A rental firm hires out machines to rice growers for the few weeks of planting. Skilled drivers are scarce then. It needs a driverless rice transplanter that a person drives once round a paddy to map it, and that then plants it alone, comes to the bank for seedling mats and carries on. It uses the growers' RTK correction signal.

It must level the mud, plant eight rows and lay fertiliser beside each. Customers treat hired machines roughly: they hit stones and banks, hose them down and store them wet. Wearing pieces must be changeable in a yard with hand tools. The machine must stop if power or radio fails, or if anyone presses stop.

This is a premium product, but every part must earn its cost. The maker is a farm-machinery firm with welding, sheet, tube, machining, painting and assembly shops. It buys castings, forgings, plastics, rubber, gears, hydraulics, engines and electronics from regular suppliers.

| Need | Target or limit |
|---|---|
| Yearly volume | 300 |
| Rows | 8, 300 mm apart |
| Nursery mats | 580 × 280 × 30 mm, 6 kg wet |
| Mats on board | at least 20 |
| Fertiliser on board | at least 70 litres |
| Planting speed, hills 160 mm apart | at least 1.6 m/s |
| Planting depth | settable from 30 to 40 mm |
| Mud over the hard pan | up to 250 mm |
| Field ramp, laden | climb, and hold without power, at 10° |
| Work between refuellings | at least 4 hours |
| Transport length, width, height | 3.9, 3.1, 3.0 m at most |
| Empty mass | 1,200 kg at most |
| Driver when mapping | 75 kg |
| Electrics | 12 V, IP65 |
| Safety of automated working | ISO 18497 |

# The design

**What the field asks**

At 1.6 m/s and 160 mm a hill, each row needs ten seedlings a second. Eight rows cover 2.4 m. I size for 24 mats, 90 kg of fertiliser and a driver. With an estimated 1,050 kg empty, that makes about 1,360 kg, or 13.3 kN. I take a quarter of it, 3.3 kN, as the hardest pull at one tyre.

**Wheels between rows, planting behind them**

Ahead of the wheels, a planting unit would have its fresh rows pushed about by the mud they displace, so it hangs behind. The track is 1,200 mm, which puts each wheel midway between two rows. Unit and mats weigh about 340 kg behind the rear axle, so the engine stands 470 mm ahead of the front one.

A battery drive is tempting. Planting takes about 11 kW: 3.3 kN of mud drag at 1.6 m/s and up to 1.9 kW for the unit, both through hydrostatic losses, plus auxiliaries. Four hours is 44 kWh, about 290 kg of battery at 150 Wh/kg in place of an 88 kg engine. That uses up the margin on mass, and a paddy has no charger. I choose an 18 kW diesel.

**Four driven wheels and a clear belly**

A hydrostatic transmission gives stepless speed in both directions. Two 17:68 gear pairs and a 14:42 bevel pair reduce it 48:1 to the front wheels. The rear path, with a 17:99 final pair, gives 69.9:1. With wheels 650 and 950 mm high, the ground speeds agree within 0.4%. At 3,200 rpm the machine does 2.27 m/s, and 45 N m gives 45 × 48 / 0.325 = 6.6 kN of pull.

Portal drives lift the axles to 570 mm. The gear case clears the pan by 426 mm. The front drums reach down to 211 mm and run in mud behind seals. A spring-engaged clutch at each rear wheel lets go in turns. A 3.3 kN pull asks 3.3 × 475 / 5.82 = 269 N m of its 500.

The frame is two 80 × 40 × 5 box rails. The front axle hangs on 100 × 40 × 5 posts, where 3.3 kN at the ground gives 3.3 kN × 746 mm / 28.8 cm³ = 85 MPa.

**Two arms a turn**

One crank arm per row would run at 600 rpm and shake. A rotary case with two arms needs 300; the planting transmission reaches 350, and every gear pair from there is 1:1. Four planting cases carry eight rotary cases.

The arms must rock as they orbit. Non-circular gears do this, but need special cutting. I use five equal round gears of module 2 and 19 teeth, bored or hobbed 3 mm off centre. Their centres open from 38.0 to 38.5 mm in a turn, so backlash varies; the cams' drag keeps the teeth on one flank.

A cam cocks each pusher and releases it in the mud. Its spring, 1 mm wire with 14 coils, works at about 10 to 30 N. Claws are 2 mm stainless steel 420 on two screws. The arm's clamped driver slips at about 40 N m, or 390 N at the tip 103 mm out. On a stone the claw bends first: 360 N × 45 mm / 4.7 mm³ = 3,400 MPa across its tines, over twice what hardened 420 bears. The driver must slip sooner, at a torque still to be worked out. There is no separate torque limiter.

**Moving the mats past the claws**

The platform shuttles 280 mm on a self-reversing screw, 28 mm a turn, so each pick moves it 14 mm past a 12.5 mm claw. The claw has 1.5 mm each side in its gate. At each stroke end a cam swings a lever on a one-way clutch, and belts step the mats by about 13 mm. Aluminium rails slide on acetal buttons, which need no grease in the mud.

Eight lanes take two mats each. That is only 16, so side racks carry eight more, one to a shelf. A person moves those across.

**Following mud while the wheels follow the pan**

A parallelogram keeps the unit's pitch as it rises 498 mm or sinks 126 mm. The 50 mm cylinder gives 27.5 kN at 140 bar. At the top, where its lever is shortest, that is 6.9 kN at the hitch, against about 3.3 kN of unit and mats.

The unit rolls 7° each way on a 50 mm trunnion. At the worse end of its travel the actuator gives 2,500 N × 0.197 m = 490 N m; 96 kg of mats shifted 140 mm ask 132, and the platform under them less. Five floats ride on the mud. Inclination sensors on the middle float and the beam guide lift and roll.

A rotor ahead of the floats levels the mud. Its chain runs in a closed, greased case.

**Steering without hands**

A motor turns the column through 4:1, and the steering gear adds 15:1: 6 × 4 × 15 = 360 N m before hydraulic assist. At full lock the inner wheel turns 40° and the outer 31°. Pure rolling would want 27°, so the tyres scrub. I accept that in mud.

**Making 300 a year**

- The frame, links and beam are sawn, bent and laser-cut steel, welded and painted. No press tools are needed.
- Gear cases are sand-cast aluminium, axle cases sand-cast iron. Both need draft, core openings and stock on machined faces.
- Rotary case halves number 16 a machine, 4,800 a year, which justifies die casting.
- Lanes and shelves, at 2,400 a year each, suit injection moulding. Bonnet, deck and covers use it too, for ribs, bosses and grilles in one piece, but their tools are dear at 300 a year.
- Floats and tank are rotation-moulded hollow bodies.
- Engine, transmissions, bevel gears, bearings, cylinder, sensors and belts are bought.

**Leads, hoses and stopping**

Leads run along the right rail and up the right rack post. Those to the unit hang in a slack loop at the hitch, and the fertiliser hoses bow outward for lift and roll. The gear case holds the hydraulic oil.

The stop button, radio or controller opens one relay. The engine stops, a valve puts the travel transmission in neutral and a spring closes the brake. Loss of power does the same; loss of the radio signal must too, which isn't in the model yet.

**Assembly and yard repair**

The frame is welded first. Axles, steering, engine and linkage follow, then the unit, built aside and slid into its hitch. Tank, wheels, covers, fertiliser unit and racks come last. Each claw comes off with its two screws, the floor grid lifts out on four, though only after bonnet, covers and decks, and the rotor's shaft draws out sideways to change drums.

**Check against the brief**

- Volume: the processes suit 300 a year. Cost: not costed; the large moulding tools are the risk.
- Rows: met, eight at 300 mm.
- Mats: met, 24 carried against 20. Lanes are 279.9 mm wide at the foot of a 280 mm mat, so it may drag: the dividers' feet must be narrower, and swollen mats tested.
- Fertiliser: met, about 81 litres below the rims against 70, laid 45 to 65 mm beside the rows.
- Speed: the drive allows 350 rpm × 0.32 m = 1.87 m/s. Whether 60 N m drives all claws through rooted mats is to be tested.
- Depth: missed. The range is spanned, but only in steps of 10: 26, 36 and 46 mm by calculation, to be tested in mud. Changing them means moving ten screws, which is slow for a rental yard. Neither 30 nor 40 can be set, so the float arms need staggered holes for 30, 35 and 40 mm.
- Mud: met from 172 to 250 mm at the 36 mm depth setting. Missed in shallower mud, where the lowered unit no longer reaches the surface. The hitch must carry the unit lower; how far has to be worked out from the drive shaft's reach, the angle its joints allow and the clearance left when raised.
- Ramp: 10° asks 2.3 kN. The drive gives 6.6 kN and the brake 250 × 12 / 0.325 = 9.2 kN. Tyre grip, and front-wheel load with the unit raised, are to be tested.
- Refuelling: missed by a little. Of the tank's 18 litres, about 12.3 lie between outlet and breather, and at an estimated 3.3 litres an hour they last 3.7 hours. A suction pipe must reach 20 mm below the outlet; that adds about 1.6 litres, and 13.9 / 3.3 = 4.2 hours. So thin a margin holds only if the fuel burnt in planting, still to be measured, is no more than estimated.
- Size: met, within 3.9, 3.1 and 3.0 m. Length is 3.52 m at the longest point of the lift, width 2.80 m and height 2.66 m to the aerials.
- Mass: 1,050 kg estimated; to be weighed.
- Driver: missed at the upper step, a polypropylene grid that spans 260 mm. One foot in its middle gives 736 N × 52 mm / 0.91 cm³ = 42 MPa, and the plastic yields at about 30; it needs a steel bar beneath. The lower step's 195 mm span has to be worked out too. The steel below holds a still driver: on one end of the boarding step, the driver gives the outrigger above it 736 N × 628 mm / 2.48 cm³ = 186 MPa, about half its yield. A sudden step doubles that to 372 MPa, past its 355, so the outrigger needs a brace.
- Electrics: 12 V met; IP65 to be tested. With every motor running, the load exceeds the 60 A alternator, and the battery covers the peaks.
- ISO 18497: to be assessed, the single stop relay above all. If its contacts weld, no stop signal works, so a second relay must sit in series, with the contacts of both monitored. The only stop button is at the driver's display; each side needs one within reach from the ground. Whether the sonars stop it short of a person has to be worked out.
- Rough use: not shown; blows from banks have to be calculated, hosing and wet storage tested.
- Driverless work: open; mapping and steering software isn't in the model yet.

Other weak spots: the bite can be set from 8 to 19 mm but the mat feed is fixed until its lever gets a settable stop, no wheel is sprung, and the front differential has no lock.

**A transplanter that might not stop**

The model that follows has none of the cures named above for stopping, steps, claws, mats, depth, mud and fuel. All seven hold up its release.

design.py (build123d, millimetres) builds the pieces and their assembly, and ends with product, the parts list, where each made piece names the folder of its shop programs. Its other words: bodies: what moves as one, the first standing still; joins: how the copies of a body hold; joints: a tree, each at 0 in the pose drawn; stops: copies that meet at the end of a range; loops: pins that close a linkage; couples: gears, screws, belts and cables; followers: pushed along until they touch; springs: their two ends; cables: drawn only; order: each copy with the way it comes from, and how far; yearly: how many are made in a year; drives: what moves each axis. Part 1 of 7:

FILE: design.py
"""Driverless eight-row rice transplanter. x forward, y left, z up; the origin lies on the hard pan under the rear axle."""
import functools
import math
from bisect import bisect
from collections import namedtuple
from contextlib import contextmanager
from itertools import accumulate, product as every

from build123d import *


X, Y, Z = Vector(1, 0, 0), Vector(0, 1, 0), Vector(0, 0, 1)


def sin(degrees):
    return math.sin(math.radians(degrees))


def cos(degrees):
    return math.cos(math.radians(degrees))


def polar(r, degrees):
    return r * cos(degrees), r * sin(degrees)


def ring_of(count, circle, first=0):
    return [polar(circle / 2, first + 360 * k / count) for k in range(count)]


def plane(origin=(0, 0, 0), z=Z, x=None):
    z = Vector(z).normalized()
    x = Vector(x) if x is not None else Y if abs(z.X) > 0.9 else X
    return Plane(origin, (x - z * x.dot(z)).normalized(), z)


def at(x=0, y=0, z=0, up=Z, along=None):
    """A place: the piece's z lies along `up`, its x along `along`."""
    return plane((x, y, z), up, along).location


def upright(y, x=0, z=0):
    """The place of a plate that is drawn in side view and is thick from y toward the right."""
    return at(x, y, z, -Y, X)


def symmetric(points):
    """An outline from its half on the +x side."""
    return [*points, *((-p[0], *p[1:]) for p in reversed(points) if p[0])]

# ---------------------------------------------------------------- sizes
SIDES = {"left": 1, "right": -1}
STEEL, SHAFT, GEAR_STEEL, STAINLESS = "mild steel S235", "steel C45", "case-hardening steel 16MnCr5", "stainless steel 304"
TUBE, TOUGH = "structural steel S355", "alloy steel 42CrMo4"  # hollow sections and welded bosses; axle shafts, as sold at 30 HRC
ALLOY, PROFILE, IRON = "aluminium A356", "aluminium 6063-T6", "ductile iron"
BLACK, GREY, SILVER, ZINC, BARE, ALU = "#202226 paint", "#3c4046 paint", "#b4b7ba paint", "zinc steel", "steel", "aluminium"
ORANGE, WHITE, DARK, SMOKE, PALE = "#f0441e plastic", "#f2f1ec plastic", "#17181b plastic", "#34383e plastic", "#b9bcc0 plastic"
PITCH = {4: 0.7, 5: 0.8, 6: 1, 8: 1.25, 10: 1.5, 12: 1.75, 16: 2}  # ISO 261 coarse threads
CLEAR = {4: 4.5, 5: 5.5, 6: 6.6, 8: 9, 10: 11, 12: 13.5}  # ISO 273 medium holes
LENGTHS = (8, 10, 12, 16, 20, 25, 30, 35, 40, 45, 50, 60, 70, 80, 90, 100, 120, 130, 140)
FLANGE_HEAD = {5: (8, 5.4, 11.8), 6: (10, 6.6, 14.2), 8: (13, 8.1, 18), 10: (15, 9.2, 22.3), 12: (16, 11.5, 26.6)}  # DIN 6921: flats, height, flange
BEARINGS = {"6001": (12, 28, 8), "6204": (20, 47, 14), "6304": (20, 52, 15),
            "6205 NR": (25, 52, 15), "6207": (35, 72, 17), "6305": (25, 62, 17), "6205": (25, 52, 15), "6405": (25, 80, 21), "32013": (65, 100, 23), "204 hex": (17, 47, 14)}  # ISO 15 and 355: bore, outside, width
KEYS = {20: (6, 6, 3.5, 14)}  # DIN 6885 by shaft: width, height, depth in the shaft, length
TIGHT, SEAT_TIGHT = 0.03, 0.012  # interference of a press fit, and of a bearing on its k5 seat
SEAT_GRIP = 0.02  # a bearing's seat is so much under size (N7); the shaft's interference is drawn in the bought bore
SNAP_RING = 3.6  # a bearing with a snap ring stands so far out of its seat
RIVET_NUTS = {5: (7, 6.5, 17.5), 6: (9, 7.5, 22), 8: (11, 10, 26), 10: (13, 12, 30)}  # closed end: hole, neck, length
LEAD_IN = 0.5  # chamfer on shaft ends and bore mouths

# Carrier frame
WHEELBASE, TRACK, REAR_R, FRONT_R = 1130, 1200, 475, 325
DECK_Z, DECK_WALL = 830, 4
FRAME_TOP = DECK_Z - DECK_WALL
RAIL_WIDTH, RAIL_HEIGHT, RAIL_Y, REAR_END, FRONT_END = 40, 80, 320, -30, 1880
RAIL_IN, RAIL_OUT, RAIL_FOOT, RAIL_MIDDLE = RAIL_Y - RAIL_WIDTH / 2, RAIL_Y + RAIL_WIDTH / 2, FRAME_TOP - RAIL_HEIGHT, FRAME_TOP - RAIL_HEIGHT / 2
CROSS_X = TOWER_X, FLOOR_X, NOSE_X = 140, 600, 1835  # cross members, 50 square
BED_Z, BED_START, BED_TOP = 570, 1280, 576  # the plate under engine and steering gear
OUTRIGGERS_X, OUTRIGGER_END, FRONT_OUTRIGGERS_X, FRONT_OUTRIGGER_END = (640, 790, 985), 890, (1480, 1740), 540
STEP_Y, STEP_LOOP = 850, (968, 555)
COVER_BEAMS_X, COVER_BEAM_TOP, SEAT_Y, SEAT_BEARER = (280, 540), 996, 150, (262, 700)
FEEDER_X, FEEDER_Z = 110, 1166  # the fertiliser unit stands here
LIFT_PIVOTS, TOWER_Y, TOWER_THICK, TOWER_MOUTH, TOWER_JAW = ((60, 845), (60, 1055)), 34, 12, 50.6, 25
AXLE_BOLTS_X = (0, 45, 290, 335)  # the rear axle on the rails: 3.3 kN at a tyre asks 4.5 kN of each bolt's 6 kN of friction
AXLE_POST, AXLE_FOOT, AXLE_PAD = 100, (176, 60, 15), 50  # the front axle under the rails: 3.3 kN at a tyre gives 85 MPa in a post
FLOOR_BEARERS, FLOOR_SLATS = (700, 1130), (-200, -100, 0, 100, 200)  # the grid under the footwell
PTO_Z, SEAT_LIP, SERVO = 720, 2, (760, -160, 584)
STEER_FOOT, RAKE, COLUMN_PLATE, COLUMN_TOP = (1330, 0, 680), 18, 262, 715
COLUMN_WAY = Vector(-sin(RAKE), 0, cos(RAKE))
COLUMN_FRAME = at(*STEER_FOOT, COLUMN_WAY, Y)  # z up the column, y toward the seat
COLUMN_POSTS, PANEL_RISE = (1305, 135), 590
SIDE_SONAR, FILLER = (345, 790, 912), (500, -815, 880)

AXLE_Z = 570  # height of differential, propeller shaft and rear cross shaft
PINION, WHEEL, FINAL_PINION, FINAL_WHEEL = 17, 68, 17, 99  # teeth; front and rear wheels run alike within 0.4%
INPUT_MODULE, RING_MODULE, FINAL_MODULE = 2, 3, 2.5
INPUT_CENTRES, RING_CENTRES, FINAL_CENTRES = INPUT_MODULE * (PINION + WHEEL) / 2, RING_MODULE * (PINION + WHEEL) / 2, FINAL_MODULE * (FINAL_PINION + FINAL_WHEEL) / 2
LAY_X, INPUT_Z = WHEELBASE - RING_CENTRES, AXLE_Z + INPUT_CENTRES
FINAL_LEAN = math.degrees(math.acos((AXLE_Z - REAR_R) / FINAL_CENTRES))  # of the pinion, forward from above the axle
REAR_X = FINAL_CENTRES * sin(FINAL_LEAN)
GEAR_SPLIT, GEAR_FLOOR, GEAR_HALF, TAKE_OFF = -45, 68, 96, 150  # y of the joint, of the floors and of the outer faces; length of the rear boss
GEAR_ROOM = [(RING_CENTRES, 0, 114), (0, INPUT_CENTRES, 56), (0, 0, 79)]
FINAL_ROOM, FINAL_DEPTH, FINAL_BOSS = [(0, 0, 133), (FINAL_CENTRES, 0, 34)], 40, 118
TUB_WALL, TUB_FLANGE, TUB_BOLTS, TUB_RIM, STOCK = 7, 30, 19, 12, 2
# A front tyre grips with 190 N m at its half shaft: 340 MPa at the roots of the mitre gears, 400 in the differential, under 100 on the hexagons
HEAVY_MITRE, SIDE_GEAR, CROWN, BEVEL_PINION = (4, 18, 18, 16, 27, 52, 46), (3, 18, 18, 12, 21, 40, 40), (4, 42, 14, 22, 27, 56, 48), (4, 14, 42, 22, 21, 36, 100)
HEAVY_TOE, SIDE_TOE, BEVEL_TOE, CROWN_TOE, COLLAR = 29, 19, 65.1, 27, 42  # where the gears' bores start; the seals run on the collars of the wheel shafts
PROPELLER_SQUARE, CLUTCH_DRUM, CLUTCH_END, CLUTCH_PIN = 19, 133, 226, 165
OIL_PORTS, PORT_BOSS = ((RING_CENTRES, -94), (RING_CENTRES - 57, 68), (RING_CENTRES - 57, 104)), 16  # suction, which is the drain too; return, through which it is filled; breather
KINGPIN_Y, KINGPIN, HEAD_DROP, HEAD_END = 457, AXLE_Z - FRONT_R, 55, 80
HALF_SHAFT_END = HEAVY_MITRE[6] + BEARINGS["6405"][2]  # from the kingpin
DRUM_FACE, DRUM_R, DRUM_CIRCLE, KNUCKLE_BOSS, KNUCKLE_TOP, TUBE_FLANGE, TUBE_CIRCLE = 64, 114, 210, 78, 157, 178, 100
AXLE_CIRCLE, CLUTCH_CIRCLE, ARM_CIRCLE, COLLAR_CIRCLE = 100, 164, 136, 75
FRONT_HUB_Y, REAR_HUB_Y, HUB_LENGTH, HUB_CIRCLE = 597, 579, 45, 100  # outer faces of the hubs
SPOKES, SPOKE_D, RING_R, RING_D, PADDLES = 5, 26, 410, 32, 15
RING_SEAM, RING_TURN = 24, 359.98
FRONT_RIM, FRONT_WIDTH = 232, 95
STEER_ARM, PITMAN, STEER_LOCK = (140, 68), (140, 16), 41  # forward and outward reach of the arms; swing of the pitman arm, for 40 degrees at the inner wheel and 31 at the outer

# Engine, transmissions and steering gear
CRANK, ENGINE_FEET, MOUNT_HEIGHT = (1600, 720), [(x, y) for x in (1465, 1735) for y in (-170, 110)], 30
PUMP, PLANTER_PUMP, HST_LENGTH, PULLEY_R = (1050, 715), (790, 715), 120, 58
BELTS_Y, BELT_WIDTHS, BELT_DEPTH = (-231, -270), (34, 13), 10  # a band of three XPZ, good for 22 kW, and one XPA
IDLERS, IDLER_R, IDLER_ARM = {"travel": ((1200, 729.6), 1), "planting": ((920, 752.8), -1)}, 30, 92  # on the belts' slack runs, with the side of their pivots
CONTROL_ARM, CONTROL_SWING = 70, 20
STEER_RATIO, WHEEL_RISE, WHEEL_R = 15, 740, 185
ENGINE = "diesel engine, 3 cylinders, 0.9 l, 18 kW at 3200 rpm, with starter, 12 V 60 A alternator, gear pump, air cleaner and silencer"
TENSIONER = "belt tensioner with sprung arm 92, set from 100 to 350 N, and flat roller 60"  # 300 N on the travel belt, which then slips at 80 N m; 120 N on the planting belt
TRAVEL_HST = "hydraulic motor 21 cc with variable pump (hydrostatic drive), 45 N m, 0 to 3200 rpm, with a 12 V neutral valve that opens without current"
PLANTING_HST = "geared hydraulic motor 10 cc with variable pump (hydrostatic drive), 60 N m, 0 to 350 rpm, with planting clutch, 12 V control and a 10 micron spin-on filter at its charge port"
STEERING_GEAR = "steering gearbox 15:1 with hydraulic assist and angle sensor"
STEERING_MOTOR = "planetary gear motor 12 V 150 W, 6 N m, 240 rpm, with encoder and CAN driver"
BRAKE = "wet multi-disc brake, spring applied, 12 V release, 250 N m"

# Deck, covers, bonnet and seat
DECK = [(FLOOR_X - 40, 803, 0), (1090, 803, 60), (1250, 613, 90), (1720, 613, 200), (1900, 480, 200), (1955, 230, 300), (1955, -40, 0), (FLOOR_X - 40, -40, 0)]
DECK_SKIRT, SIDE_SKIRT, DECK_DRAFT = 110, 58, 3
ENGINE_BAY = [(1165, -60), (1165, 120, 30), (1265, 185, 30), (1380, 232, 30), (1722, 232, 20), (1795, 150, 30), (1795, -60)]
BUMPER_HALF, BUMPER_LOW, BUMPER_DEPTH = 228, 716, 92
COVER_REAR, COVER_FRONT, COVER_HALF, COVER_TOP, HUMP_FRONT, HUMP_HALF = 200, 632, 762, 1035, 745, 335
SEAT_Z = COVER_BEAM_TOP + RAIL_HEIGHT + DECK_WALL
SEAT_X, PEDAL_X, COVER_BOLTS = 485, 1105, [(x, y) for x in COVER_BEAMS_X for y in (-690, -420, 420, 690)]
DECK_BOLTS, SEAT_BOLTS = ((OUTRIGGERS_X[0], 400), (OUTRIGGERS_X[2], 500), (OUTRIGGERS_X[2], 760), *((x, 515) for x in FRONT_OUTRIGGERS_X)), (SEAT_X - 155, SEAT_X + 175)
LOWER_STEP, UPPER_STEP = (806, 105), (766, 140)  # inner edge and width
SIDE_GRILLE_FEET, CONSOLE_FOOT = (1400, 1660), 1328
SHELL, BONNET_WALL, BONNET_REAR, BONNET_NOSE, BONNET_PLATE, STANDOFF = 3, 3.5, 1346, 1938, 1800, 70
FOOT, FOOT_DRAFT = 4.6, 0.6  # the feet of the covers, where they start
# x, half width, bottom, top, fullness above and below, height of the widest place
BONNET_BODY = [(1290, 276, 480, 1268, 4.2, 5, 980), (1500, 271, 500, 1236, 4, 5, 980), (1680, 259, 520, 1190, 3.8, 5, 980), (1790, 232, 540, 1156, 3.6, 5, 980), (BONNET_NOSE, 186, 570, 1122, 3.4, 5, 980)]
BONNET_HUMP = [(1290, 205, 1020, 1358, 3.2, 3, 1150), (1420, 198, 1020, 1342, 3.2, 3, 1140), (1600, 178, 1010, 1292, 3.2, 3, 1115), (1760, 146, 1000, 1222, 3, 3, 1085), (BONNET_NOSE - 8, 104, 995, 1156, 2.8, 3, 1055)]
CONSOLE = [(-1400, 270, 420, 1345, 3, 5, 1150), (-1280, 256, 520, 1322, 3, 5, 1150), (-1170, 226, 700, 1290, 3, 5, 1150), (-1030, 165, 935, 1248, 3, 5, 1150)]
LAMP = [(66, 1040, 4), (128, 1042, 10), (186, 1078, 10), (197, 1118, 3), (78, 1084, 8)]
GRILLE = symmetric([(0, 886, 120), (112, 920, 60), (178, 968, 8), (182, 1062, 2), (131, 1033, 4), (56, 1031, 3), (66, 1084, 4), (0, 1072, 20)])
VENT = [(112, 858, 5), (172, 858, 5), (176, 925, 5), (128, 892, 5)]
SIDE_GRILLE = [(1200, 700), (1715, 700), (1762, 1040, 30), (1560, 1135, 400), (1200, 1215)]
MESH_FIELDS = ([(1410, 1050), (1730, 988), (1737, 1032), (1560, 1118), (1410, 1150)], [(1425, 885), (1455, 856), (1712, 856), (1725, 953), (1415, 972)])  # of the side grilles, each with a bead round it
GRILLE_LIP = [(0, 877, 129), (116, 912, 68), (184, 961, 2), (180, 967, 2), (113, 918, 62), (0, 884, 122), (-113, 918, 62), (-180, 967, 2), (-184, 961, 2), (-116, 912, 68)]
LOUVRES = ((1500, 1318), (1590, 1289), (1680, 1253))
BONNET_POSTS, GRILLE_POSTS, LAMP_POSTS = ((150, 845), (40, 1112)), ((100, 955), (150, 1010)), ((95, 1062), (135, 1072))

ROW = 300
CASES_Y = (-3 * ROW, -ROW, ROW, 3 * ROW)  # planting cases, each between two rows
SLOPE = 58  # of the platform
RAIL_X, RAIL_Z = -915, 435  # inside corner of the gate rail
BITE = 14  # length of mat that a claw takes
MODULE, TEETH, GEAR_WIDTH, ECCENTRIC = 2, 19, 14, 3  # five eccentric gears rock each arm 36 degrees to either side
SUN_ANGLE, SUN_SLEEVE, SUN_PIN = 201, 26, 14  # the sun's long side, from straight ahead over the top; its sleeve, and the pin that times it in its carrier
GEAR_PITCH = math.hypot(MODULE * TEETH, 2 * ECCENTRIC)  # the mesh is closest where the long sides stand across the case
THROW = 2 * GEAR_PITCH  # case axis to arm axis
# The claw's path is 253 high. Between gate and mud it turns the seedling up by 48 degrees, and at 160 from hill to hill it leaves a hole 28 long
CLAW_LEAN, CLAW_REACH, CLAW_RISE, CLAW_WIDTH = 49, 95, 40, 12.5  # its mean slope; the tip from the arm's axis, along and across the claw
CASE_LENGTH, CASE_DIP, CASE_HALF, CASE_NOSE = 255, 8, 50, 75  # cross shaft to rotary shaft; the case dips under the gate rail
CASE_RING, CASE_CIRCLE = 40, 66  # radius of its end rings, and their bolt circle
MITRE = (2.5, 18, 18, 9, 20, 34, 35)  # module, teeth, mate, face, bore, hub, mounting distance
DRIVE_SIDE, DRIVE_CIRCLE, DRIVE_TOE = 63, 76, 21  # the drive case's left face and the bolt circle of its nose; where its shafts' hexagons start
DRIVE_BEARINGS = CASE_NOSE - 2 * BEARINGS["6305"][2]  # where the input shaft's two bearings start
SPLIT_Y, ARM_Y, ARM_WIDTH = 90, 139, 22  # from the middle of a planting case
CASE_SCREWS = [(x * 1.5 * GEAR_PITCH, y) for x in (-1, 1) for y in (-24, 24)]
CAM_BASE, CAM_LIFT, CAM_LAG, LEVER_SWING = 11, 7.2, 144, 20
LEVER_PIVOT, LEVER_NOSE, LEVER_TIP = (-21, -17), (-15, 0), (-9, 29)
PUSHER_D, PUSHER_RISE, PUSHER_LENGTH, PUSHER_STROKE = 10, 33, CLAW_REACH + 17, 16.5
PUSHER_BUSH, PUSHER_SEAL = (12, 20), (16, 4)  # outside diameter and length
DRIVER_THICK, DRIVER_ARM = 8, 15
ARM_DRAFT, ARM_BACK, ARM_FRONT, ARM_TOP = 1.05, -57, 26, ((26, 45.7), (-57, 52.6))
ARM = [(ARM_FRONT, -30, 12), (*ARM_TOP[0], 2), (*ARM_TOP[1], 5), (ARM_BACK, 14, 30), (-37, -30, 14)]
ARM_SCREWS = [(-47, 45), (17.5, -21.5)]
SPRING_SEAT = -54
PAD_X, PAD_Y, PAD_THICK = LEVER_TIP[0] + 3.5, (21, 27.5), 6  # the lever lands on this pad, with its nose 1 clear of the cam
V_RING = 7.6  # fitted width, of 9
KEY_ANGLE = 70  # of the rotary shaft's key above the case, which times the gears
SQUARE = 15  # ends of the cross shafts

UP_SLOPE, OFF_SLOPE = Vector(cos(SLOPE), 0, sin(SLOPE)), Vector(-sin(SLOPE), 0, cos(SLOPE))
CASE_WAY = Vector(cos(CASE_DIP), 0, -sin(CASE_DIP))
CROSS_AXIS = Vector(-817, 0, 391.7)
ROTARY_AXIS = CROSS_AXIS - CASE_WAY * CASE_LENGTH
BEAM_FRAME = at(*CROSS_AXIS, CASE_WAY.cross(Y), CASE_WAY)
PLATFORM_FRAME = at(RAIL_X, 0, RAIL_Z, OFF_SLOPE, UP_SLOPE)

# Frame of the planting unit, measured from the cross shaft along the planting cases
BEAM_DEPTH, BEAM_HEIGHT, BEAM_HALF = 60, 80, 1130
BEAM_FRONT, BEAM_TOP, BEAM_MIDDLE = CASE_NOSE + BEAM_DEPTH, BEAM_HEIGHT / 2, CASE_NOSE + BEAM_DEPTH / 2
TRUNNION_D, TRUNNION_Z, TRUNNION_END = 50, 105, 229
INPUT_JOINT = 205  # the rear universal joint
ROLL_ARM, ROLL_PINS = 315, (-75, -690)  # height of the roll actuator, and its two pins across the machine
STAYS_Y, POSTS_Y = (-1020, -400, 400, 1020), 750
MUD = 288  # the floats' soles
FLOATS_Y, OUTER_FLOAT_Y, FLOAT_ARM_Y = (-2 * ROW, 0, 2 * ROW), 1150, 66
FLOAT_PIVOT, FLOAT_STOP, FLOAT_THICK, FLOAT_DROP, FLOAT_FOOT = (-1025, 356), 130, 32, 4, 22
FLOAT_RISE, TILT_Y = 3, -220  # a float's nose can rise so far above level, which tells the lift that the unit runs too deep; the tilt sensor on the beam
DEPTH_STEPS, FLOAT_BOLTS = (10, 20), (5, 65, 125)  # the floats go so much higher, for a planting depth of 36 or 46 in place of 26
ROTOR_X, ROTOR_Z, ROTOR_D, ROTOR_SEGMENT = -580, 296, 120, 108
ROTOR_HANGERS = (-965, -100, 100, 965)
ROTOR_END = ROTOR_HANGERS[-1] + 10 + ROTOR_SEGMENT
MARKER_PIVOT, MARKER_LEAN, MARKER_REST, MARKER_D = (1260, 95), 26, 6, 260  # a marker swings in a plane that leans forward, and rests leaning inward
MARKER_REACH, MARKER_FOOT, MARKER_KNEE = 8 * ROW - MARKER_PIVOT[0], 35, 70  # swung out, its wheel marks the middle of the next pass
MARKER_AXIS, MARKER_CAMBER = Vector(sin(25), 0, cos(25)), 45  # the wheel's axle against its rod, and its turn outward about the rod
GUARD_Y = 1390
OPENERS, OPENER_D, OPENER_TOP, OPENER_LEAN = ((105, 1), (495, -1), (705, 1), (985, 1)), 32, (-52, -14), 17  # beside the rows, with the side of their feet
SONAR_BAR, SONAR_KNEE, SONAR_Y, SONAR_Z = (-1230, 830), Vector(-1300, 0, 640), 450, 960

# Platform, measured up the slope and off it from the gate rail's corner
LANE_START, LANE_KNEE, LANE_RADIUS, LANE_CURVE, LANE_TOP = 32, 860, 450, 23, 100
LANE_FLOOR, LANE_WALL, DIVIDER = 1, 3, 30  # underside, wall, height of the dividers
LANE_RIBS = (-116, -88, -42, -14, 14, 42, 88, 116)  # on both faces
PLATFORM_HALF, STROKE, PICKS = 4 * ROW, 280, 20
GATE_RAIL_HALF, GATE_FLOOR, GATE_WIDTH = 1360, 41, CLAW_WIDTH + 3
SLIDES_U, SLIDE_HALF, SLIDE_BED = (68, 720), 1219, -30
ROLLERS_U, ROLLER_N, ROLLER_D, BELT_THICK, BELT_WIDTH, BELT_Y = (175, 480), -15, 25, 7, 90, 65
RIBS_Y, ROLLER_BUSH = (-1185, -280, 280, 1185), (28, 8)  # the bushes' outside diameter and length
ROLLER_LENGTH = 2 * SLIDE_HALF + 4  # 2 of end play between the side boards; a roller that comes out longer is ground back at assembly
FEED_SCREW, FEED_PLATES, NUT_Y, FEED_LEVER_Y, FEED_SWING = (250, -105), (-104.5, 530), 300, -ROW, 52
LEVER_REST, CAM_PHASE, CAM_INSET, LEVER_HUB = -72, 140, 4, (40, 30)
LEVER_HOOK, RIB_HOOK, SLIDE_WALL = (52, -14), (105, -15), 24  # the return spring's pins; the slide rail's upper face
SPROCKET_D, SPROCKET_HUB, FEED_CHAIN_Y, ROTOR_CHAIN_Y = 62, 15, -54.5, 587
FEED_BEARINGS = [y + s * (6 - SEAT_LIP - BEARINGS["6204"][2]) for y, s in zip(FEED_PLATES, (-1, 1))]  # their inner faces
FEED_FOOT = (BEAM_MIDDLE, BEAM_TOP + 20)  # between a feed plate's bolts
CHAIN_ROOM, CHAIN_BOSS, CHAIN_PAD, CHAIN_BOLTS = 13, 29, 125, [(x, 16) for x in (48, 158, 268)]  # a half of the rotor's chain case, from its joint; its pouring pad; its bolts, which go into the other half
ROD_BARS = ((120, 53.5), (770, 118))
MAT, MAT_FOOT, MAT_LEFT, GREEN = (580, 280, 30), 48, 240, "#7fbf1e plastic"

LANE_ROOF = Pos(LANE_KNEE, 0, -LANE_RADIUS) * Rot(0, LANE_CURVE, 0) * Pos(0, 0, LANE_RADIUS)  # frame of the lanes' top run
FEED_AXIS = Plane(PLATFORM_FRAME).from_local_coords((FEED_SCREW[0], 0, FEED_SCREW[1]))
ROTOR_AXIS = Vector(ROTOR_X, 0, ROTOR_Z)


def side_of(frame, x, z, within=Location()):
    """Side-view coordinates of a point of `frame`, as measured in `within`."""
    p = Plane(within).to_local_coords(Plane(frame).from_local_coords((x, 0, z)))
    return p.X, p.Z

# Lift linkage and power take-off
LINK_REACH, LINK_DROP, LIFT_RANGE, ROLL_RANGE = 590, 275, (-13, 45), 7
LINK_LENGTH, LINK_WAY = math.hypot(LINK_REACH, LINK_DROP), Vector(-LINK_REACH, 0, -LINK_DROP).normalized()
HITCH_PIVOTS = [(x - LINK_REACH, z - LINK_DROP) for x, z in LIFT_PIVOTS]
LINK_Y, LINK_THICK, RAM_ARM = TOWER_Y + TOWER_THICK + 0.6, 12, 400
PIN_HALF, BUSH_D = LINK_Y + LINK_THICK + 0.5, 24
RAM_FOOT = Vector(LIFT_PIVOTS[0][0], 0, LIFT_PIVOTS[0][1])
RAM_HEAD = Vector(LIFT_PIVOTS[1][0], 0, LIFT_PIVOTS[1][1]) + LINK_WAY * RAM_ARM
RAM_CLOSED, RAM_STROKE = 315, 200
BOSS_START, BOSS_D = BEAM_FRONT - 4.7, 2 * TOWER_Y
ROLL_X = BEAM_MIDDLE + 26  # face of the roll lug
FRONT_JOINT = Vector(20, 0, PTO_Z)
REAR_JOINT = Plane(BEAM_FRAME).from_local_coords((INPUT_JOINT, 0, 0))
CYLINDER = "hydraulic cylinder, bore 50, rod 28, stroke 200, 140 bar, single acting, with lock valve and stroke sensor 5 V"
ACTUATOR = "linear actuator 12 V, 2500 N, stroke 80, 25 mm/s, with potentiometer, IP67"
DRIVE_SHAFT = "telescopic drive shaft with two wide-angle universal joints, hexagon bores 17"

# Spare-mat racks and antenna arch; the racks are measured from the deck's edge, leaning inward
RACK_FOOT, RACK_LEAN, RACK_X, POST_D, POST_TOP = (645, 830), 3.4, (1380, 1680), 32, 1212
RACK_MIDDLE = sum(RACK_X) / 2
RACK_FEET = ((1235, 735), (1680, 600))  # where the post's ends meet the frame
HOOP_OUT, HOOP_D, ARM_COPE, HOOP_SPAN, CLAMPS = 45, 22, 5, (150, 895), (200, 625)
SHELF, SHELF_X, SHELF_OUT, SHELVES = (638, 335), RACK_MIDDLE, 62, (205, 395, 585, 775)  # size, middle, inner edge, heights of the arms
ARCH_X, ARCH_Z, ARCH_HALF, ARCH_D = 1628, 2452, 548, 28
CORNER_SONAR, CORNER_TURN = (1845, 690, 752), 30
BATTERY, BATTERY_AT, BATTERY_BARS = (238, 172, 200), (1520, -742, 706), (1440, 1600)
TANK, TANK_AT = (320, 290, 220), (715, -605, FRAME_TOP - 30 - 110)
TANK_PORTS = [*((Vector(TANK_AT) + Vector(x, -TANK[1] / 2, z), Y) for x, z in ((-95, 14), (-40, 72))),
              *((Vector(TANK_AT) + Vector(TANK[0] / 2, y, z), -X) for y, z in ((45, -72), (80, 66)))]  # filler, breather, outlet, return
POINTER, POINTER_DROP = (560, 4.5 * ROW), 340  # the next-row pointer reaches out to the last row of the pass before


def rack_frame(s):
    """y outward on the left, inward on the right."""
    return at(0, s * RACK_FOOT[0], RACK_FOOT[1], (0, -s * sin(RACK_LEAN), cos(RACK_LEAN)), X)


ARCH_FOOT = Plane(rack_frame(1)).from_local_coords((0, 0, POST_TOP + POST_D / 2 + 12 + ARCH_D / 2))

# Fertiliser unit
HOPPER, HOPPER_Y, HOPPER_FLOOR, HOPPER_KNEE, HOPPER_RIM = (330, 740), 390, 1290, 1352, 1508
POCKET, METER_Z, ROLLER_Y = 185, 1228, 36  # pockets from a hopper's middle; the metering shaft; outlets from a pocket's middle
METERS_Y = [s * HOPPER_Y + side * POCKET for s in (1, -1) for side in (1, -1)]
FEEDER_HALF, AIR_HALF, AIR_TUBE, AIR_D = 905, 770, (FEEDER_X + 113.5, 1112), 60
BLOWER_Y, ROLLER_WIDTH, METER_BORE = 880, 69, 26
METER_MOTOR = "planetary gear motor 12 V 40 W, 12 N m, 30 rpm, with encoder, IP67"

# Sensors and controls
BOX, BOX_AT, BOX_BARS, BOX_DEPTH, BOX_JOINT = (290, 195), (RACK_MIDDLE + 10, 1102), (1072, 1132), 72, 32  # in the right rack's frame
BOARD, BOARD_HOLES, BOARD_RISE = (170, 110), [(x, y) for x in (-77, 77) for y in (-47, 47)], 15
GLAND, GLAND_HOLES = 112, ((-3.5, 12), (7, 6))  # the harness enters the base so far from its middle
FRONT_GLANDS = [(s * 168, 757) for s in (1, -1)]  # y and z where the leads of the bumper's sonars pass the front plate
GASKET, SQUEEZE = 2, 0.4
LID_POSTS, BOX_FEET = [(-120, -70), (120, -70), (-120, 70), (110, 55)], [(x, z - BOX_AT[1]) for z in BOX_BARS for x in (-55, 55)]
STALK_FOOT, STALK_TOP = (22, -50), (215, -275, 295)  # on the panel bracket
MAST_SOCKET = (1900, 0, 1045)  # in the grille
MAST = ((BONNET_PLATE + 3, *MAST_SOCKET[1:]), (1970, *MAST_SOCKET[1:]), (2095, 0, 1650))

PANEL_FRAME = COLUMN_FRAME * at(0, 0, PANEL_RISE + 5, Z, -Y)
DISPLAY_PLACE = at(STALK_TOP[0] - 8, STALK_TOP[1], STALK_TOP[2] - 15, -X, -Y)

# Harness and hoses
LEAD, CONDUIT, OIL_HOSE, FEED_HOSE = (6, "black rubber"), (12, "black rubber"), (13, "black rubber"), (28, "#b99a6b plastic")
HOSE_BOW = 150  # the fertiliser hoses bow outward, which is their slack for lift and roll
WALL_HOLE, TRUNK = (1350, 665), (-370, 778)  # in the side plate; y and z of the run along the right rail
FUSE_X, FUSE_Z, FUSE_LID = 1470, 632, (102, 70)


# ---------------------------------------------------------------- modelling
PIECES, FORMS, HOLES = {}, {}, {}
Cut = namedtuple("Cut", "kind plane size depth")
Hole = namedtuple("Hole", "at way d depth tap ream")


def corners(points, radius=0, closed=False):
    """Lines through the points with an arc at each corner; a point of a closed outline may carry its own radius."""
    spots = [Vector(*p[:2]) if closed else Vector(*p) for p in points]
    runs = []
    for k, p in enumerate(spots):
        r = points[k][2] if closed and len(points[k]) > 2 else radius
        if not r or not closed and k in (0, len(spots) - 1):
            runs.append((p, None, p))
            continue
        a, b = (spots[k - 1] - p).normalized(), (spots[(k + 1) % len(spots)] - p).normalized()
        half = a.get_angle(b) / 2
        runs.append((p + a * (r * cos(half) / sin(half)), p + (a + b).normalized() * (r / sin(half) - r), p + b * (r * cos(half) / sin(half))))
    edges = []
    for k, (a, mid, b) in enumerate(runs):
        if mid is not None:
            edges.append(Edge.make_three_point_arc(a, mid, b))
        following = runs[(k + 1) % len(runs)][0]
        if (closed or k < len(runs) - 1) and (following - b).length > 1e-6:
            edges.append(Edge.make_line(b, following))
    return Wire(edges)


def outline(points, radius=0):
    face = Face(corners(points, radius, True))
    return face if face.normal_at().Z > 0 else -face


def box_points(x0, x1, y0, y1):
    return [(x0, y0), (x1, y0), (x1, y1), (x0, y1)]


def both_sides(points):
    """An outline from its half on the +y side."""
    return [*points, *((p[0], -p[1], *p[2:]) for p in reversed(points) if p[1])]


def hexagon(flats, first=0):
    return ring_of(6, flats / cos(30), first)


def disc(d, x=0, y=0):
    return Face(Wire.make_circle(d / 2, Plane((x, y, 0))))


def rod(start, way, d, length):
    return Solid.make_cylinder(d / 2, length, plane(start, way))


def slab(face, height, on=Plane.XY):
    return Solid.extrude(on * face, on.z_dir * height)


def spun(points, on=Plane.XY):
    """A solid of revolution about the plane's z through (radius, z) points."""
    return on * Solid.revolve(Plane.XZ * outline(points), 360, Axis.Z)


def tapered(points, radius, z0, z1, draft, inset=0):
    """A prism with drafted sides: its outline, set in by `inset` at z0, draws in toward z1."""
    return Solid.make_loft([Pos(0, 0, z) * corners(set_in(points, radius, by), 0, True) for z, by in ((z0, inset), (z1, inset + abs(z1 - z0) * sin(draft) / cos(draft)))], ruled=True)


def set_in(points, radius, by):
    """The outline moved inward by `by`, with its corner radii."""
    spots = [Vector(*p[:2]) for p in points]
    hand = math.copysign(1, sum(a.cross(b).Z for a, b in zip(spots, spots[1:] + spots[:1])))
    moved = []
    for k, p in enumerate(spots):
        a, b = (p - spots[k - 1]).normalized(), (spots[(k + 1) % len(spots)] - p).normalized()
        q = p + Z.cross(a + b) * (hand * by / (1 + a.dot(b)))
        r = points[k][2] if len(points[k]) > 2 else radius
        moved.append((q.X, q.Y, r and max(r - by * math.copysign(1, hand * a.cross(b).Z), 0.5)))
    return moved


def block(x0, x1, y0, y1, z0, z1, r=0, mode=Mode.ADD):
    """Feature: a box with all edges rounded by r."""
    solid = Solid.make_box(x1 - x0, y1 - y0, z1 - z0, Plane((x0, y0, z0)))
    add(solid.fillet(r, solid.edges()) if r else solid, mode=mode)


def boss(start, way, d, length, mode=Mode.ADD):
    add(rod(start, way, d, length), mode=mode)


def bore(start, way, d, length):
    add(rod(start, way, d, length), mode=Mode.SUBTRACT)


def pad(points, z0, z1, r=0, on=Plane.XY, mode=Mode.ADD):
    add(slab(outline(points, r), z1 - z0, on.offset(z0)), mode=mode)


def formed(part, **form):
    """Notes the stock and sizes that the workshop programs start from."""
    part.form = {**getattr(part, "form", {}), **form}
    return part


def plate(shape, t, r=0, holes=(), windows=()):
    """Flat sheet from z = 0 to t; holes are (x, y, d)."""
    with BuildPart() as part:
        with BuildSketch():
            add(outline(shape, r) if isinstance(shape, list) else shape)
            for opening in [*(disc(d, x, y) for x, y, d in holes), *windows]:
                add(opening, mode=Mode.SUBTRACT)
        extrude(amount=t)
    return formed(part.part, kind="sheet", t=t)


def folded(line, t, width, *openings):
    """Bent sheet: the middle line of its section in x and y, from z = 0 to width, with an inside radius of 1.5 t."""
    spots = [Vector(*p) for p in line]
    sides = []
    for hand in (1, -1):
        side = []
        for k, p in enumerate(spots):
            a = (p - spots[k - 1] if k else spots[1] - p).normalized()
            b = (spots[k + 1] - p).normalized() if k < len(spots) - 1 else a
            q, turn = p + Z.cross(a + b) * (hand * t / 2 / (1 + a.dot(b))), a.cross(b).Z * hand
            side.append((q.X, q.Y, 0 if abs(turn) < 1e-9 else 1.5 * t if turn > 0 else 2.5 * t))
        sides += side[::hand]
    with BuildPart() as part:
        extrude(outline(sides), amount=width)
        for opening in openings:
            add(opening, mode=Mode.SUBTRACT)
    return formed(part.part, kind="sheet", t=t, line=line)


def sawn(length, mitres=(0, 0), **section):
    """A length of stock along z from 0; a mitre leans that end across x."""
    s, spare = section, 100 * any(mitres)
    with BuildPart() as part:
        with BuildSketch(Plane.XY.offset(-spare)):
            if s["type"] in ("round", "tube"):
                Circle(s["d"] / 2)
            elif s["type"] in ("box", "rect"):
                add(outline(box_points(-s["w"] / 2, s["w"] / 2, -s["h"] / 2, s["h"] / 2), s.get("r", 0)))
            else:
                add(outline(hexagon(s["af"]) if s["type"] == "hex" else s["outline"]))
            if s["type"] == "tube":
                Circle(s["d"] / 2 - s["wall"], mode=Mode.SUBTRACT)
            if s["type"] == "box":
                RectangleRounded(s["w"] - 2 * s["wall"], s["h"] - 2 * s["wall"], s["r"] - s["wall"], mode=Mode.SUBTRACT)
        extrude(amount=length + 2 * spare)
        if spare:
            split(bisect_by=plane((0, 0, 0), (-sin(mitres[0]), 0, cos(mitres[0]))))
            split(bisect_by=plane((0, 0, length), (sin(mitres[1]), 0, -cos(mitres[1]))))
    return formed(part.part, kind="saw", section=section, length=length, mitres=mitres)


def box_tube(w, h, wall, length, mitres=(0, 0)):
    return sawn(length, mitres, type="box", w=w, h=h, wall=wall, r=wall + 1)


def bent(points, d, wall=0, radius=None):
    """Tube or rod bent through the points, all bends of one radius."""
    radius = radius or 2.5 * d
    path = corners(points, radius)
    with BuildPart() as part:
        with BuildSketch(plane(points[0], Vector(*points[1]) - Vector(*points[0]))):
            Circle(d / 2)
            if wall:
                Circle(d / 2 - wall, mode=Mode.SUBTRACT)
        sweep(path=path)
    return formed(part.part, kind="bend", points=points, d=d, wall=wall, radius=radius)


def stepped(steps, start, hand):
    """(radius, z) corners of (diameter, end) steps, with a lead-in on each edge that stands out; hand is -1 for a bore."""
    line = []
    for k, (d, end) in enumerate(steps):
        begin, r = steps[k - 1][1] if k else start, d / 2
        free = [not 0 <= j < len(steps) or hand * (d - steps[j][0]) > 2.5 * LEAD_IN for j in (k - 1, k + 1)]
        line += [(r - hand * LEAD_IN, begin), (r, begin + LEAD_IN)] if free[0] else [(r, begin)]
        line += [(r, end - LEAD_IN), (r - hand * LEAD_IN, end)] if free[1] else [(r, end)]
    return line


def turned(outside, inside=(), start=0, grooves=()):
    """A turned piece along z: steps of (diameter, z where it ends), outside and in the bore; grooves near its start are (diameter, z, width)."""
    outer, end = stepped(outside, start, 1), outside[-1][1]
    inner = stepped(inside, start, -1) if inside else [(0, start), (0, end)]
    with BuildPart() as part:
        with BuildSketch(Plane.XZ):
            add(outline(outer + inner[::-1]))
            for d, z, width in grooves:
                add(outline(box_points(d / 2, d / 2 + 5, z, z + width)), mode=Mode.SUBTRACT)
        revolve(axis=Axis.Z)
    return formed(part.part, kind="turn", outer=outer, inner=inner if inside else None, grooves=grooves)


def teeth(module, count):
    """Outline of an involute spur gear, 20 degrees, with a tooth on +x and a backlash of 0.08 modules."""
    pitch = module * count / 2
    base, tip, root = pitch * cos(20), pitch + module, pitch - 1.25 * module
    involute = lambda r: math.degrees(math.sqrt(max(r * r / base ** 2 - 1, 0)) - math.acos(min(base / r, 1)))
    half = lambda r: math.degrees((math.pi / 4 - 0.04) * module / pitch) + involute(pitch) - involute(r)
    foot, edges = max(base, root), []
    for k in range(count):
        point = lambda r, hand, tooth=k: polar(r, 360 * tooth / count + hand * half(r))
        for hand in (-1, 1):
            edges.append(Edge.make_three_point_arc(*(point(r, hand) for r in (foot, (foot + tip) / 2, tip))))
            if foot > root:
                edges.append(Edge.make_line(point(root, hand), point(foot, hand)))
        edges += [Edge.make_line(point(tip, -1), point(tip, 1)), Edge.make_line(point(root, 1), point(root, -1, k + 1))]
    return Face(Wire(edges))


def toothed(blank, module, count, z0, z1, offset=0):
    """Teeth about a centre that lies `offset` along x."""
    with BuildPart() as part:
        add(blank)
        add(slab(disc(module * (count + 4) + 4 * offset) - teeth(module, count), z1 - z0, Plane((offset, 0, z0))), mode=Mode.SUBTRACT)
    return formed(part.part, **blank.form, hob=(module, count, z0, z1, offset), **({"blank": blank} if offset else {}))


def rolled(turn):
    """The turn of an eccentric gear whose mate has turned so far the other way; at 0 both long sides point along the case."""
    middle = math.degrees(math.atan2(sin(turn), cos(turn) - 2 * ECCENTRIC / GEAR_PITCH))
    return 2 * middle - turn


def seat(start, out, d, depth):
    """Machining: a round seat that opens toward `out`, bored to size."""
    return Cut("seat", plane(start, out), d, depth)


def bearing_seat(start, out, d, depth):
    return seat(start, out, d - SEAT_GRIP, depth)


def groove(start, out, d, width):
    """Machining: a circlip's groove in a seat."""
    return Cut("groove", plane(start, out), d, width)


def recess(start, out, d, depth=0):
    """Machining: a milled round recess, or with no depth a faced pad."""
    return Cut("recess", plane(start, out), d, depth)


def level(start, out):
    """Machining: a whole face."""
    return Cut("level", plane(start, out), None, 0)


def slot(start, out, along, width, length, depth):
    return Cut("slot", plane(start, out, along), (width, length), depth)


def keyway(d, z, toward=X):
    """Machining: the DIN 6885 keyway (P9) of a shaft along z, with its middle at z."""
    width, _, depth, length = KEYS[d]
    return slot(toward * (d / 2) + Z * z, toward, Z, width - SEAT_GRIP, length, depth)


def stud(start, out, points, d, depth):
    """Machining: the end of a round of diameter d milled to an outline."""
    return Cut("stud", plane(start, out, X), (points, d), depth)


def rim(start, out, d, stock_d, depth):
    """Machining: a collar that lies within stock_d milled round to d."""
    return Cut("rim", plane(start, out, X), (d, stock_d), depth)


def broach(z0, z1, **section):
    return Cut("broach", Plane.XY.offset(z1), section, z1 - z0)


def hub_keyway(d, z0, z1):
    width, height, depth, _ = KEYS[d]
    return broach(z0, z1, type="keyway", w=width, to=d / 2 + height - depth + 0.3)


def drilled(start, way, d, depth, tap=0, ream=False):
    """Machining: a hole from the drill jig; tap is the depth of its thread."""
    return Hole(Vector(start), Vector(way).normalized(), d, depth, tap, ream)


def cutter(cut, stock=6):
    """What a machining feature takes away."""
    if isinstance(cut, Hole):
        r, core = cut.d / 2, (cut.d - PITCH[cut.d] * bool(cut.tap)) / 2 if cut.tap else cut.d / 2
        shank = [(r, cut.tap), (core, cut.tap)] if cut.tap else []
        return spun([(0, -0.5), (r, -0.5), *shank, (core, cut.depth), (0, cut.depth + 0.6 * core)], plane(cut.at, cut.way))
    if cut.kind == "broach":
        s = cut.size
        shape = outline(box_points(0, s["to"], -s["w"] / 2, s["w"] / 2) if s["type"] == "keyway" else hexagon(s["af"]))
    elif cut.kind == "slot":
        shape = outline(box_points(-cut.size[1] / 2, cut.size[1] / 2, -cut.size[0] / 2, cut.size[0] / 2), cut.size[0] / 2)
    elif cut.kind == "stud":
        shape = (disc(cut.size[1] + 4) - outline(cut.size[0])).faces()[0]
    elif cut.kind == "rim":
        shape = (disc(cut.size[1] + 4) - disc(cut.size[0])).faces()[0]
    else:
        shape = disc(cut.size or 2000)
    return slab(shape, cut.depth + stock * (cut.kind not in ("broach", "groove")), cut.plane.offset(-cut.depth))


def machined(blank, *cuts):
    with BuildPart() as part:
        add(blank)
        for cut in cuts:
            add(cutter(cut), mode=Mode.SUBTRACT)
    return formed(part.part, **{"blank": blank, **getattr(blank, "form", {}), "cuts": cuts})


def moulded(outer, *hollows, ribs=(), **tool):
    """A moulding or die casting that parts at z = 0 unless told otherwise: its outer body, less what the core forms."""
    with BuildPart() as part:
        add(outer)
        if hollows:
            add([hollow.cut(*ribs) if ribs else hollow for hollow in hollows], mode=Mode.SUBTRACT)
    return formed(part.part, **{"kind": "mould", "outer": outer, "hollows": hollows, "ribs": ribs, **tool})


def cored(pattern, core, **tool):
    """A sand casting that parts at z = 0: bodies of the pattern less bodies of the core, which run out into its prints."""
    with BuildPart() as part:
        for solid in pattern:
            add(solid)
        for solid in core:
            add(solid, mode=Mode.SUBTRACT)
    return formed(part.part, kind="cast", pattern=pattern, core=core, **tool)


def barrel(origin, way, steps):
    """A level body of revolution through (radius, distance) steps; its ends have draft from z = 0."""
    (r0, t0), (r1, t1), lean = steps[0], steps[-1], 0.022
    ends = t0 - r0 * lean, t1 + r1 * lean
    solid = spun([(0, ends[0] - 1), (r0, ends[0] - 1), *steps[1:-1], (r1, ends[1] + 1), (0, ends[1] + 1)], plane(origin, way, Z.cross(way) + Z * 0.6))
    wedge = [(ends[0] + 200 * lean, 200), (ends[0], 0), (ends[0] + 200 * lean, -200), (ends[1] - 200 * lean, -200), (ends[1], 0), (ends[1] - 200 * lean, 200)]
    return solid & slab(outline(wedge), 400, plane(origin, Vector(way).cross(Z), way).offset(-200))


def dished(points, radius, z0, z1, draft, edge, inset=0):
    """A drafted prism whose edge at z1 is rounded."""
    solid = tapered(points, radius, z0, z1, draft, inset)
    return solid.fillet(edge, solid.faces().sort_by(Axis.Z)[-1 if z1 > z0 else 0].edges())


def screw_post(start, way, length, d=9):
    """A moulded boss with the cored hole for a tapping screw, from its tip."""
    return spun([(1.95, 0), (d / 2, 0), (d / 2 + 0.01 * length, length), (1.95 - 0.01 * length, length)], plane(start, way))


def cross_section(x, half, z0, z1, above, below, mid):
    """The outline across x, widest at mid; the powers say how full it is: 2 is an ellipse, 6 nearly square."""
    edges = []
    for high, power in ((z1 - mid, above), (z0 - mid, below)):
        turns = [180 * k / 400 for k in range(401)]
        fine = [Vector(x, half * math.copysign(abs(cos(t)) ** (2 / power), cos(t)), mid + high * abs(sin(t)) ** (2 / power) * (0 < t < 180)) for t in turns]
        run = [0, *accumulate((b - a).length for a, b in zip(fine, fine[1:]))]
        spots = [(bisect(run, s := run[-1] * k / 12) - 1, s) for k in range(1, 12)]
        points = [fine[0], *(fine[i] + (fine[i + 1] - fine[i]) * ((s - run[i]) / (run[i + 1] - run[i])) for i, s in spots), fine[-1]]
        edges.append(Edge.make_spline(points, [Z * math.copysign(run[-1] / 12, way * high) for way in (1, -1)], parameters=list(range(13)), scale=False))
    return Wire(edges)


def evenly(rows, count=20):
    """Rows at even steps, on curves that pass through the given ones and never overshoot them."""
    steps = [math.hypot(b[0] - a[0], max(abs(v - u) for u, v in zip(a[1:4], b[1:4]))) for a, b in zip(rows, rows[1:])]
    rates = [[(v - u) / h for u, v in zip(a, b)] for a, b, h in zip(rows, rows[1:], steps)]
    slopes = [rates[0], *([2 * p * q / (p + q) if p * q > 0 else 0 for p, q in zip(a, b)] for a, b in zip(rates, rates[1:])), rates[-1]]
    ends, out = list(accumulate(steps)), []
    for i in range(count):
        k = min(bisect(ends, s := i * ends[-1] / (count - 1)), len(steps) - 1)
        t, h = 1 + (s - ends[k]) / steps[k], steps[k]
        out.append([(1 + 2 * t) * (1 - t) ** 2 * a + t * (1 - t) ** 2 * h * p + t * t * (3 - 2 * t) * b + t * t * (t - 1) * h * q for a, b, p, q in zip(rows[k], rows[k + 1], slopes[k], slopes[k + 1])])
    return out

def sculpted(rows, nose, wall=0):
    """A smooth body along x through rows of cross_section, its last `nose` a dome; with `wall`, the room inside it."""
    slope = lambda k, i: (rows[min(k + 1, len(rows) - 1)][i] - rows[max(k - 1, 0)][i]) / (rows[min(k + 1, len(rows) - 1)][0] - rows[max(k - 1, 0)][0])
    rows = [(r[0] - wall * (k in (0, len(rows) - 1)), *(r[i] - way * wall * math.hypot(1, slope(k, i)) for i, way in ((1, 1), (2, -1), (3, 1))), *r[4:]) for k, r in enumerate(rows)]
    x, half, z0, z1, above, below, mid = rows[-1]
    dome = [(x - (nose - wall) * (1 - math.sqrt(1 - f * f)), half * f, mid + (z0 - mid) * f, mid + (z1 - mid) * f, above, below, mid) for f in (1, 0.97, 0.9, 0.8, 0.65, 0.5, 0.35, 0.2, 0.1)]
    return Solid.make_loft([cross_section(*row) for row in evenly(rows[:-1] + dome)])


def hex_hub(top, length):
    """A moulded hub under a wall 3 thick whose face lies at z = top, and the bore in that wall; it grips a 17 hexagon there and opens with draft below."""
    bore_shape = hexagon(17 - TIGHT)
    hub = Solid.make_cone(12.4, 12.4 + 0.012 * length, length, Plane((0, 0, top - 2 - length))) - tapered(bore_shape, 0, top - 3, top - 3 - length, -0.5) - tapered(bore_shape, 0, top - 3.1, top, 0.01)
    return hub, tapered(bore_shape, 0, top - 3.1, top + 1, 0.01)


def piece(name, **entry):
    """Enters a piece in the parts list, and gives it the holes of the screws that pass through it or go into it."""
    def enter(shape_of):
        @functools.cache
        def make(*sizes):
            shape = shape_of(*sizes)
            FORMS[name] = form = {"blank": shape, "cuts": (), **getattr(shape, "form", {}), "holes": list(HOLES.get(name, {}).values())}
            return Part((shape.cut(*map(cutter, form["holes"])) if form["holes"] else shape).solids())
        PIECES[name], make.piece, make.call = entry, name, f"{shape_of.__name__}()"
        MAKERS[name] = make
        return make
    return enter


def made(name, material, finish, **more):
    return piece(name, folder=name.lower().replace(" ", "_").replace("-", "_"), material=material, finish=finish, **more)


def bought(name, what, finish, grams, material="steel", **more):
    return piece(name, bought=what, finish=finish, grams=grams, material=material, **more)


def standard(name, make, *sizes, **entry):
    """Enters one size of a family of standard parts."""
    if name not in PIECES:
        piece(name, **entry)(lambda: make(*sizes))
    return name


def make_screw(head, d, length):
    pitch = PITCH.get(d, 1.6)
    with BuildPart() as screw:
        add(spun([(0, -length), (d / 2 - 0.6 * pitch, -length), (d / 2, 0.6 * pitch - length), (d / 2, 0), (0, 0)]))
        if head == "Flange bolt":
            flats, height, flange = FLANGE_HEAD[d]
            add(spun([(0, 0), (flange / 2, 0), (flange / 2, 0.15 * d), (0.45 * flats, 0.3 * d), (0, 0.3 * d)]))
            pad(hexagon(flats), 0.1 * d, height)
        else:
            across, height = {4: 7, 5: 8.5, 6: 10, 8: 13, 10: 16}[d], d
            boss((0, 0, 0), Z, across, height)
            pad(hexagon({4: 3, 5: 4, 6: 5, 8: 6, 10: 8}[d]), 0.45 * height, height, mode=Mode.SUBTRACT)
    return screw.part


def make_tapping_screw(length):
    with BuildPart() as screw:
        add(spun([(0, -length), (0.5, -length), (2.4, 3.8 - length), (2.4, 0), (4.55, 0), (4.55, 2), (3, 4), (0, 4)]))
        for x, y in ((2.4, 0.5), (0.5, 2.4)):
            block(-x, x, -y, y, 1.8, 4, mode=Mode.SUBTRACT)
    return screw.part


def make_shoulder_screw(d, length, thread, reach):
    top = length + 0.25 + 0.6 * d
    with BuildPart() as screw:
        add(turned([(thread, 0), (d - 0.04, length + 0.25), (1.55 * d, top)], start=-reach))
        pad(hexagon(d / 2), top - 0.4 * d, top, mode=Mode.SUBTRACT)
    return screw.part


def belt_line(wheels, out=0, z=0):
    """The closed line round circles (x, y, radius) that are listed anticlockwise, `out` outside them; one of negative radius presses it in."""
    normals = [math.degrees(math.atan2(by - ay, bx - ax) - math.acos((ar - br) / math.hypot(bx - ax, by - ay))) for (ax, ay, ar), (bx, by, br) in zip(wheels, wheels[1:] + wheels[:1])]
    arcs = [[Vector(x, y, z) + Vector(polar(r + out, normals[k - 1] + (normals[k] - normals[k - 1]) % math.copysign(360, r) * f)) for f in (0, 0.5, 1)] for k, (x, y, r) in enumerate(wheels)]
    return Wire([edge for arc, following in zip(arcs, arcs[1:] + arcs[:1]) for edge in (Edge.make_three_point_arc(*arc), Edge.make_line(arc[2], following[0]))])


def band(wheels, thick, width):
    """A closed belt or chain from z = 0 to width that lies on the wheels."""
    with BuildPart() as belt:
        extrude(Face(belt_line(wheels, thick), [belt_line(wheels)]), amount=width, dir=Z)
    return belt.part


def make_nut(d):
    flats, height = {5: (8, 5), 6: (10, 6), 8: (13, 8), 10: (15, 10), 12: (18, 12)}[d]
    with BuildPart() as nut:
        pad(hexagon(flats), 0.1 * d, height)
        boss((0, 0, 0), Z, FLANGE_HEAD[d][2], 0.2 * d)
        bore((0, 0, 0), Z, d, height)
    return nut.part


def make_ring(number, outer):
    d, across, width = BEARINGS[number]
    race = d + 0.32 * (across - d)
    if outer:
        ring = turned([(across, width)], [(race + 0.1, 0.3 * width), (race + 1.2, 0.7 * width), (race + 0.1, width)])
        return Part(ring.fuse(slab(disc(across + 5.9) - disc(across - 2), 1.1, Plane.XY.offset(SNAP_RING - 1.1))).solids()) if "NR" in number else ring
    ring = turned([(race, 0.3 * width + 0.03), (race + 1.1, 0.7 * width - 0.03), (race, width)], [(d - SEAT_TIGHT, width)])
    return ring.cut(slab(outline(hexagon(d)), width)) if "hex" in number else ring


def make_sleeve(d, across, width):
    return turned([(across, width)], [(d, width)])


def make_rivet_nut(d):
    across, neck, length = RIVET_NUTS[d]
    return turned([(across + TIGHT, length)]).cut(rod((0, 0, 0), Z, d + 0.6, neck), rod((0, 0, 0), Z, d, length - 1.5))


def make_washer(d):
    return plate(disc(3 * d), d / 4, holes=[(0, 0, d + 0.5)])


def make_key(d):
    width, height, _, length = KEYS[d]
    return plate(box_points(-length / 2, length / 2, -width / 2, width / 2), height, width / 2)


def make_pin(d, length):
    return turned([(d, length)])


def make_bevel(module, count, mate, face, d, hub, mount, driven=True):
    """A straight bevel gear with its apex at the origin, a tooth and the keyway on +x, and the back of its hub at z = mount; a bore that takes no key is a hexagon."""
    cone, reach = math.degrees(math.atan2(count, mate)), module * math.hypot(count, mate) / 2
    lean = lambda rise: cone + math.degrees(math.atan(rise * module / reach))
    flank = [(-1.2, 1.12), (-0.5, 1.08), (0, 0.9), (0.45, 0.68), (0.9, 0.36)]  # height in modules, thickness in half pitches
    section = lambda z: Wire.make_polygon([(*polar(z * sin(lean(rise)) / cos(lean(rise)), (360 * k + hand * 90 * thick) / count), z)
                                           for k in range(count) for hand in (-1, 1) for rise, thick in flank[::-hand]])
    spot = lambda along, rise: (along * sin(cone) + rise * module * cos(cone), along * cos(cone) - rise * module * sin(cone))
    toe, heel = spot(reach - face, -1.6), spot(reach, -1.6)
    with BuildPart() as gear:
        add(Solid.make_loft([section(spot(reach - face, 1.5)[1]), section(heel[1] + 1)], ruled=True))
        add(spun([(0, toe[1]), toe, spot(reach - face, 1.2), spot(reach, 1.2), heel, (0, heel[1])]), mode=Mode.INTERSECT)
        add(spun([(0, heel[1] - 0.5), (hub / 2, heel[1] - 0.5), (hub / 2, mount - 1.5), (d / 2 + 4, mount), (0, mount)]))
        bore((0, 0, 0), Z, d - TIGHT / 2, mount)
        if driven:
            add(cutter(hub_keyway(d, 0, mount) if d in KEYS else broach(0, mount, type="hex", af=d - TIGHT / 2)), mode=Mode.SUBTRACT)
    return gear.part


# ---------------------------------------------------------------- assembling
MAKERS, PLACES, BODIES, JOINS, JOINTS, COUPLES, ORDER = {}, {}, {"frame": []}, [], [], [], []
LOOPS, FOLLOWERS, SPRINGS, DRIVES, STOPS, CABLES = [], [], [], [], [], []
bench = {"steps": ORDER, "body": "frame", "frame": Location()}


@contextmanager
def working(frame=None, body=None, group=None):
    """Places inside are measured in `frame`; copies belong to `body`; with `group` they are built aside, to be fitted as one."""
    before = dict(bench)
    bench.update(frame=before["frame"] * (frame or Location()), body=body or before["body"], steps=[] if group else before["steps"])
    yield
    if group:
        before["steps"].append({"group": group, "steps": bench["steps"]})
    bench.update(before)


def point(p):
    return [round(v, 4) for v in (bench["frame"] * Pos(Vector(p))).position]


def heading(way):
    return [round(v, 6) for v in (bench["frame"] * Pos(Vector(way).normalized())).position - bench["frame"].position]


def place_of(copy):
    name, _, number = copy.rpartition("-")
    return PLACES[name][int(number) - 1]


def join(copy, **joins):
    for how, others in joins.items():
        JOINS.extend([copy, other, how] for other in ([others] if isinstance(others, str) else others))


def lay(name, place=Location(), body=None, **joins):
    """A new copy, with its joins."""
    PLACES.setdefault(name, []).append(bench["frame"] * place)
    copy = f"{name}-{len(PLACES[name])}"
    BODIES.setdefault(body or bench["body"], []).append(copy)
    join(copy, **joins)
    return copy


def step(copies, way=Z, travel=300, path=None):
    move = {"path": [[round(v * Vector(leg).length, 3) for v in heading(leg)] for leg in path]} if path else {"in_place": way} if isinstance(way, str) else {"from": heading(way), "travel": travel}
    bench["steps"].append({"put": copies, **(move if bench["steps"] else {})})


def put(name, place=Location(), way=Z, body=None, travel=300, path=None, **joins):
    """A new copy that comes from the side `way`."""
    copy = lay(name, place, body, **joins)
    step([copy], way, travel, path)
    return copy


def fit(group, way=Z, travel=600, path=None):
    step(["@" + group], way, travel, path)


def hole(copy, start, way, d, depth, tap=0, ream=False):
    """A hole in that copy's piece, given where the copy stands."""
    own = place_of(copy).inverse() * bench["frame"]
    a = (own * Pos(Vector(start))).position
    b = (own * Pos(Vector(start) + way)).position - a
    a, b = Vector(*(round(v, 6) for v in a)), Vector(*(round(v, 9) for v in b))
    HOLES.setdefault(copy.rpartition("-")[0], {}).setdefault(tuple(round(v, 1) + 0 for v in (*a, *b)), Hole(a, b, d, depth, tap, ream))


def screws(d, spots, way, grip, through, into=None, reach=None, head="Flange bolt", body=None, singly=False, approach=()):
    """All go in with thread-locking compound. Screws whose heads bear at the spots and whose shanks point along `way`: clear through `grip`, then `reach` deep in a thread, or into nuts; a list for `into` holds rivet nuts."""
    way, through = Vector(way).normalized(), [through] if isinstance(through, str) else through
    length = next(n for n in LENGTHS if n >= grip + (reach or (RIVET_NUTS[d][1] + d if isinstance(into, list) else 1.3 * d)) - 0.01)
    entry = {"bought": f"ISO4762 M{d}x{length}"} if head == "Cap screw" else {
        "bought": f"hex flange bolt M{d} x {length}, class 8.8, zinc plated, DIN 6921", "material": "steel, class 8.8", "finish": ZINC,
        "grams": round(0.0062 * d * d * (length + 2.9 * d), 1), "threads": [{"male": True, "d": d, "pitch": PITCH[d], "from": [0, 0, 0], "to": [0, 0, -length]}]}
    name, copies, nuts = standard(f"{head} M{d}x{length}", make_screw, head, d, length, **entry), [], []
    for spot in map(Vector, spots):
        copies.append(lay(name, at(*spot, -way), body))
        for copy in through:
            hole(copy, spot, way, CLEAR[d], grip + 1)
        if isinstance(into, str):
            hole(into, spot + way * grip, way, d, length - grip + 4 * PITCH[d], length - grip + 2 * PITCH[d])
        elif not into:
            nut = standard(f"Flange nut M{d}", make_nut, d, bought=f"hex flange nut M{d}, serrated, class 8, zinc plated, DIN 6923", material="steel", finish=ZINC,
                           grams=round(0.012 * d ** 3, 1), threads=[{"male": False, "d": d, "pitch": PITCH[d], "from": [0, 0, 0], "to": [0, 0, d]}])
            nuts.append(lay(nut, at(*(spot + way * grip), way), body))
    for batch, side, travel in ((copies, -way, length + 5), (nuts, way, 2.5 * d)):
        for together in [[copy] for copy in batch] if singly else [batch] * bool(batch):
            step(together, side, travel, approach and [side * travel, *approach])
    return copies


def rivet_nuts(d, spots, way, into, wall, body=None, approach=()):
    """Sealed nuts that are set from one side in a thin wall."""
    across, neck, length = RIVET_NUTS[d]
    name = standard(f"Rivet nut M{d}", make_rivet_nut, d, bought=f"blind rivet nut M{d}, countersunk head, closed end, knurled, steel", material="steel", finish=ZINC, grams=round(0.0026 * across ** 2 * length, 1),
                    threads=[{"male": False, "d": d, "pitch": PITCH[d], "from": [0, 0, neck], "to": [0, 0, length - 1.5]}])
    for spot in spots:
        hole(into, spot, way, across, wall + 1)
    step(copies := [lay(name, at(*spot, way), body, press=into) for spot in spots], -way, length + 5, approach and [way * -(length + 5), *approach])
    return copies
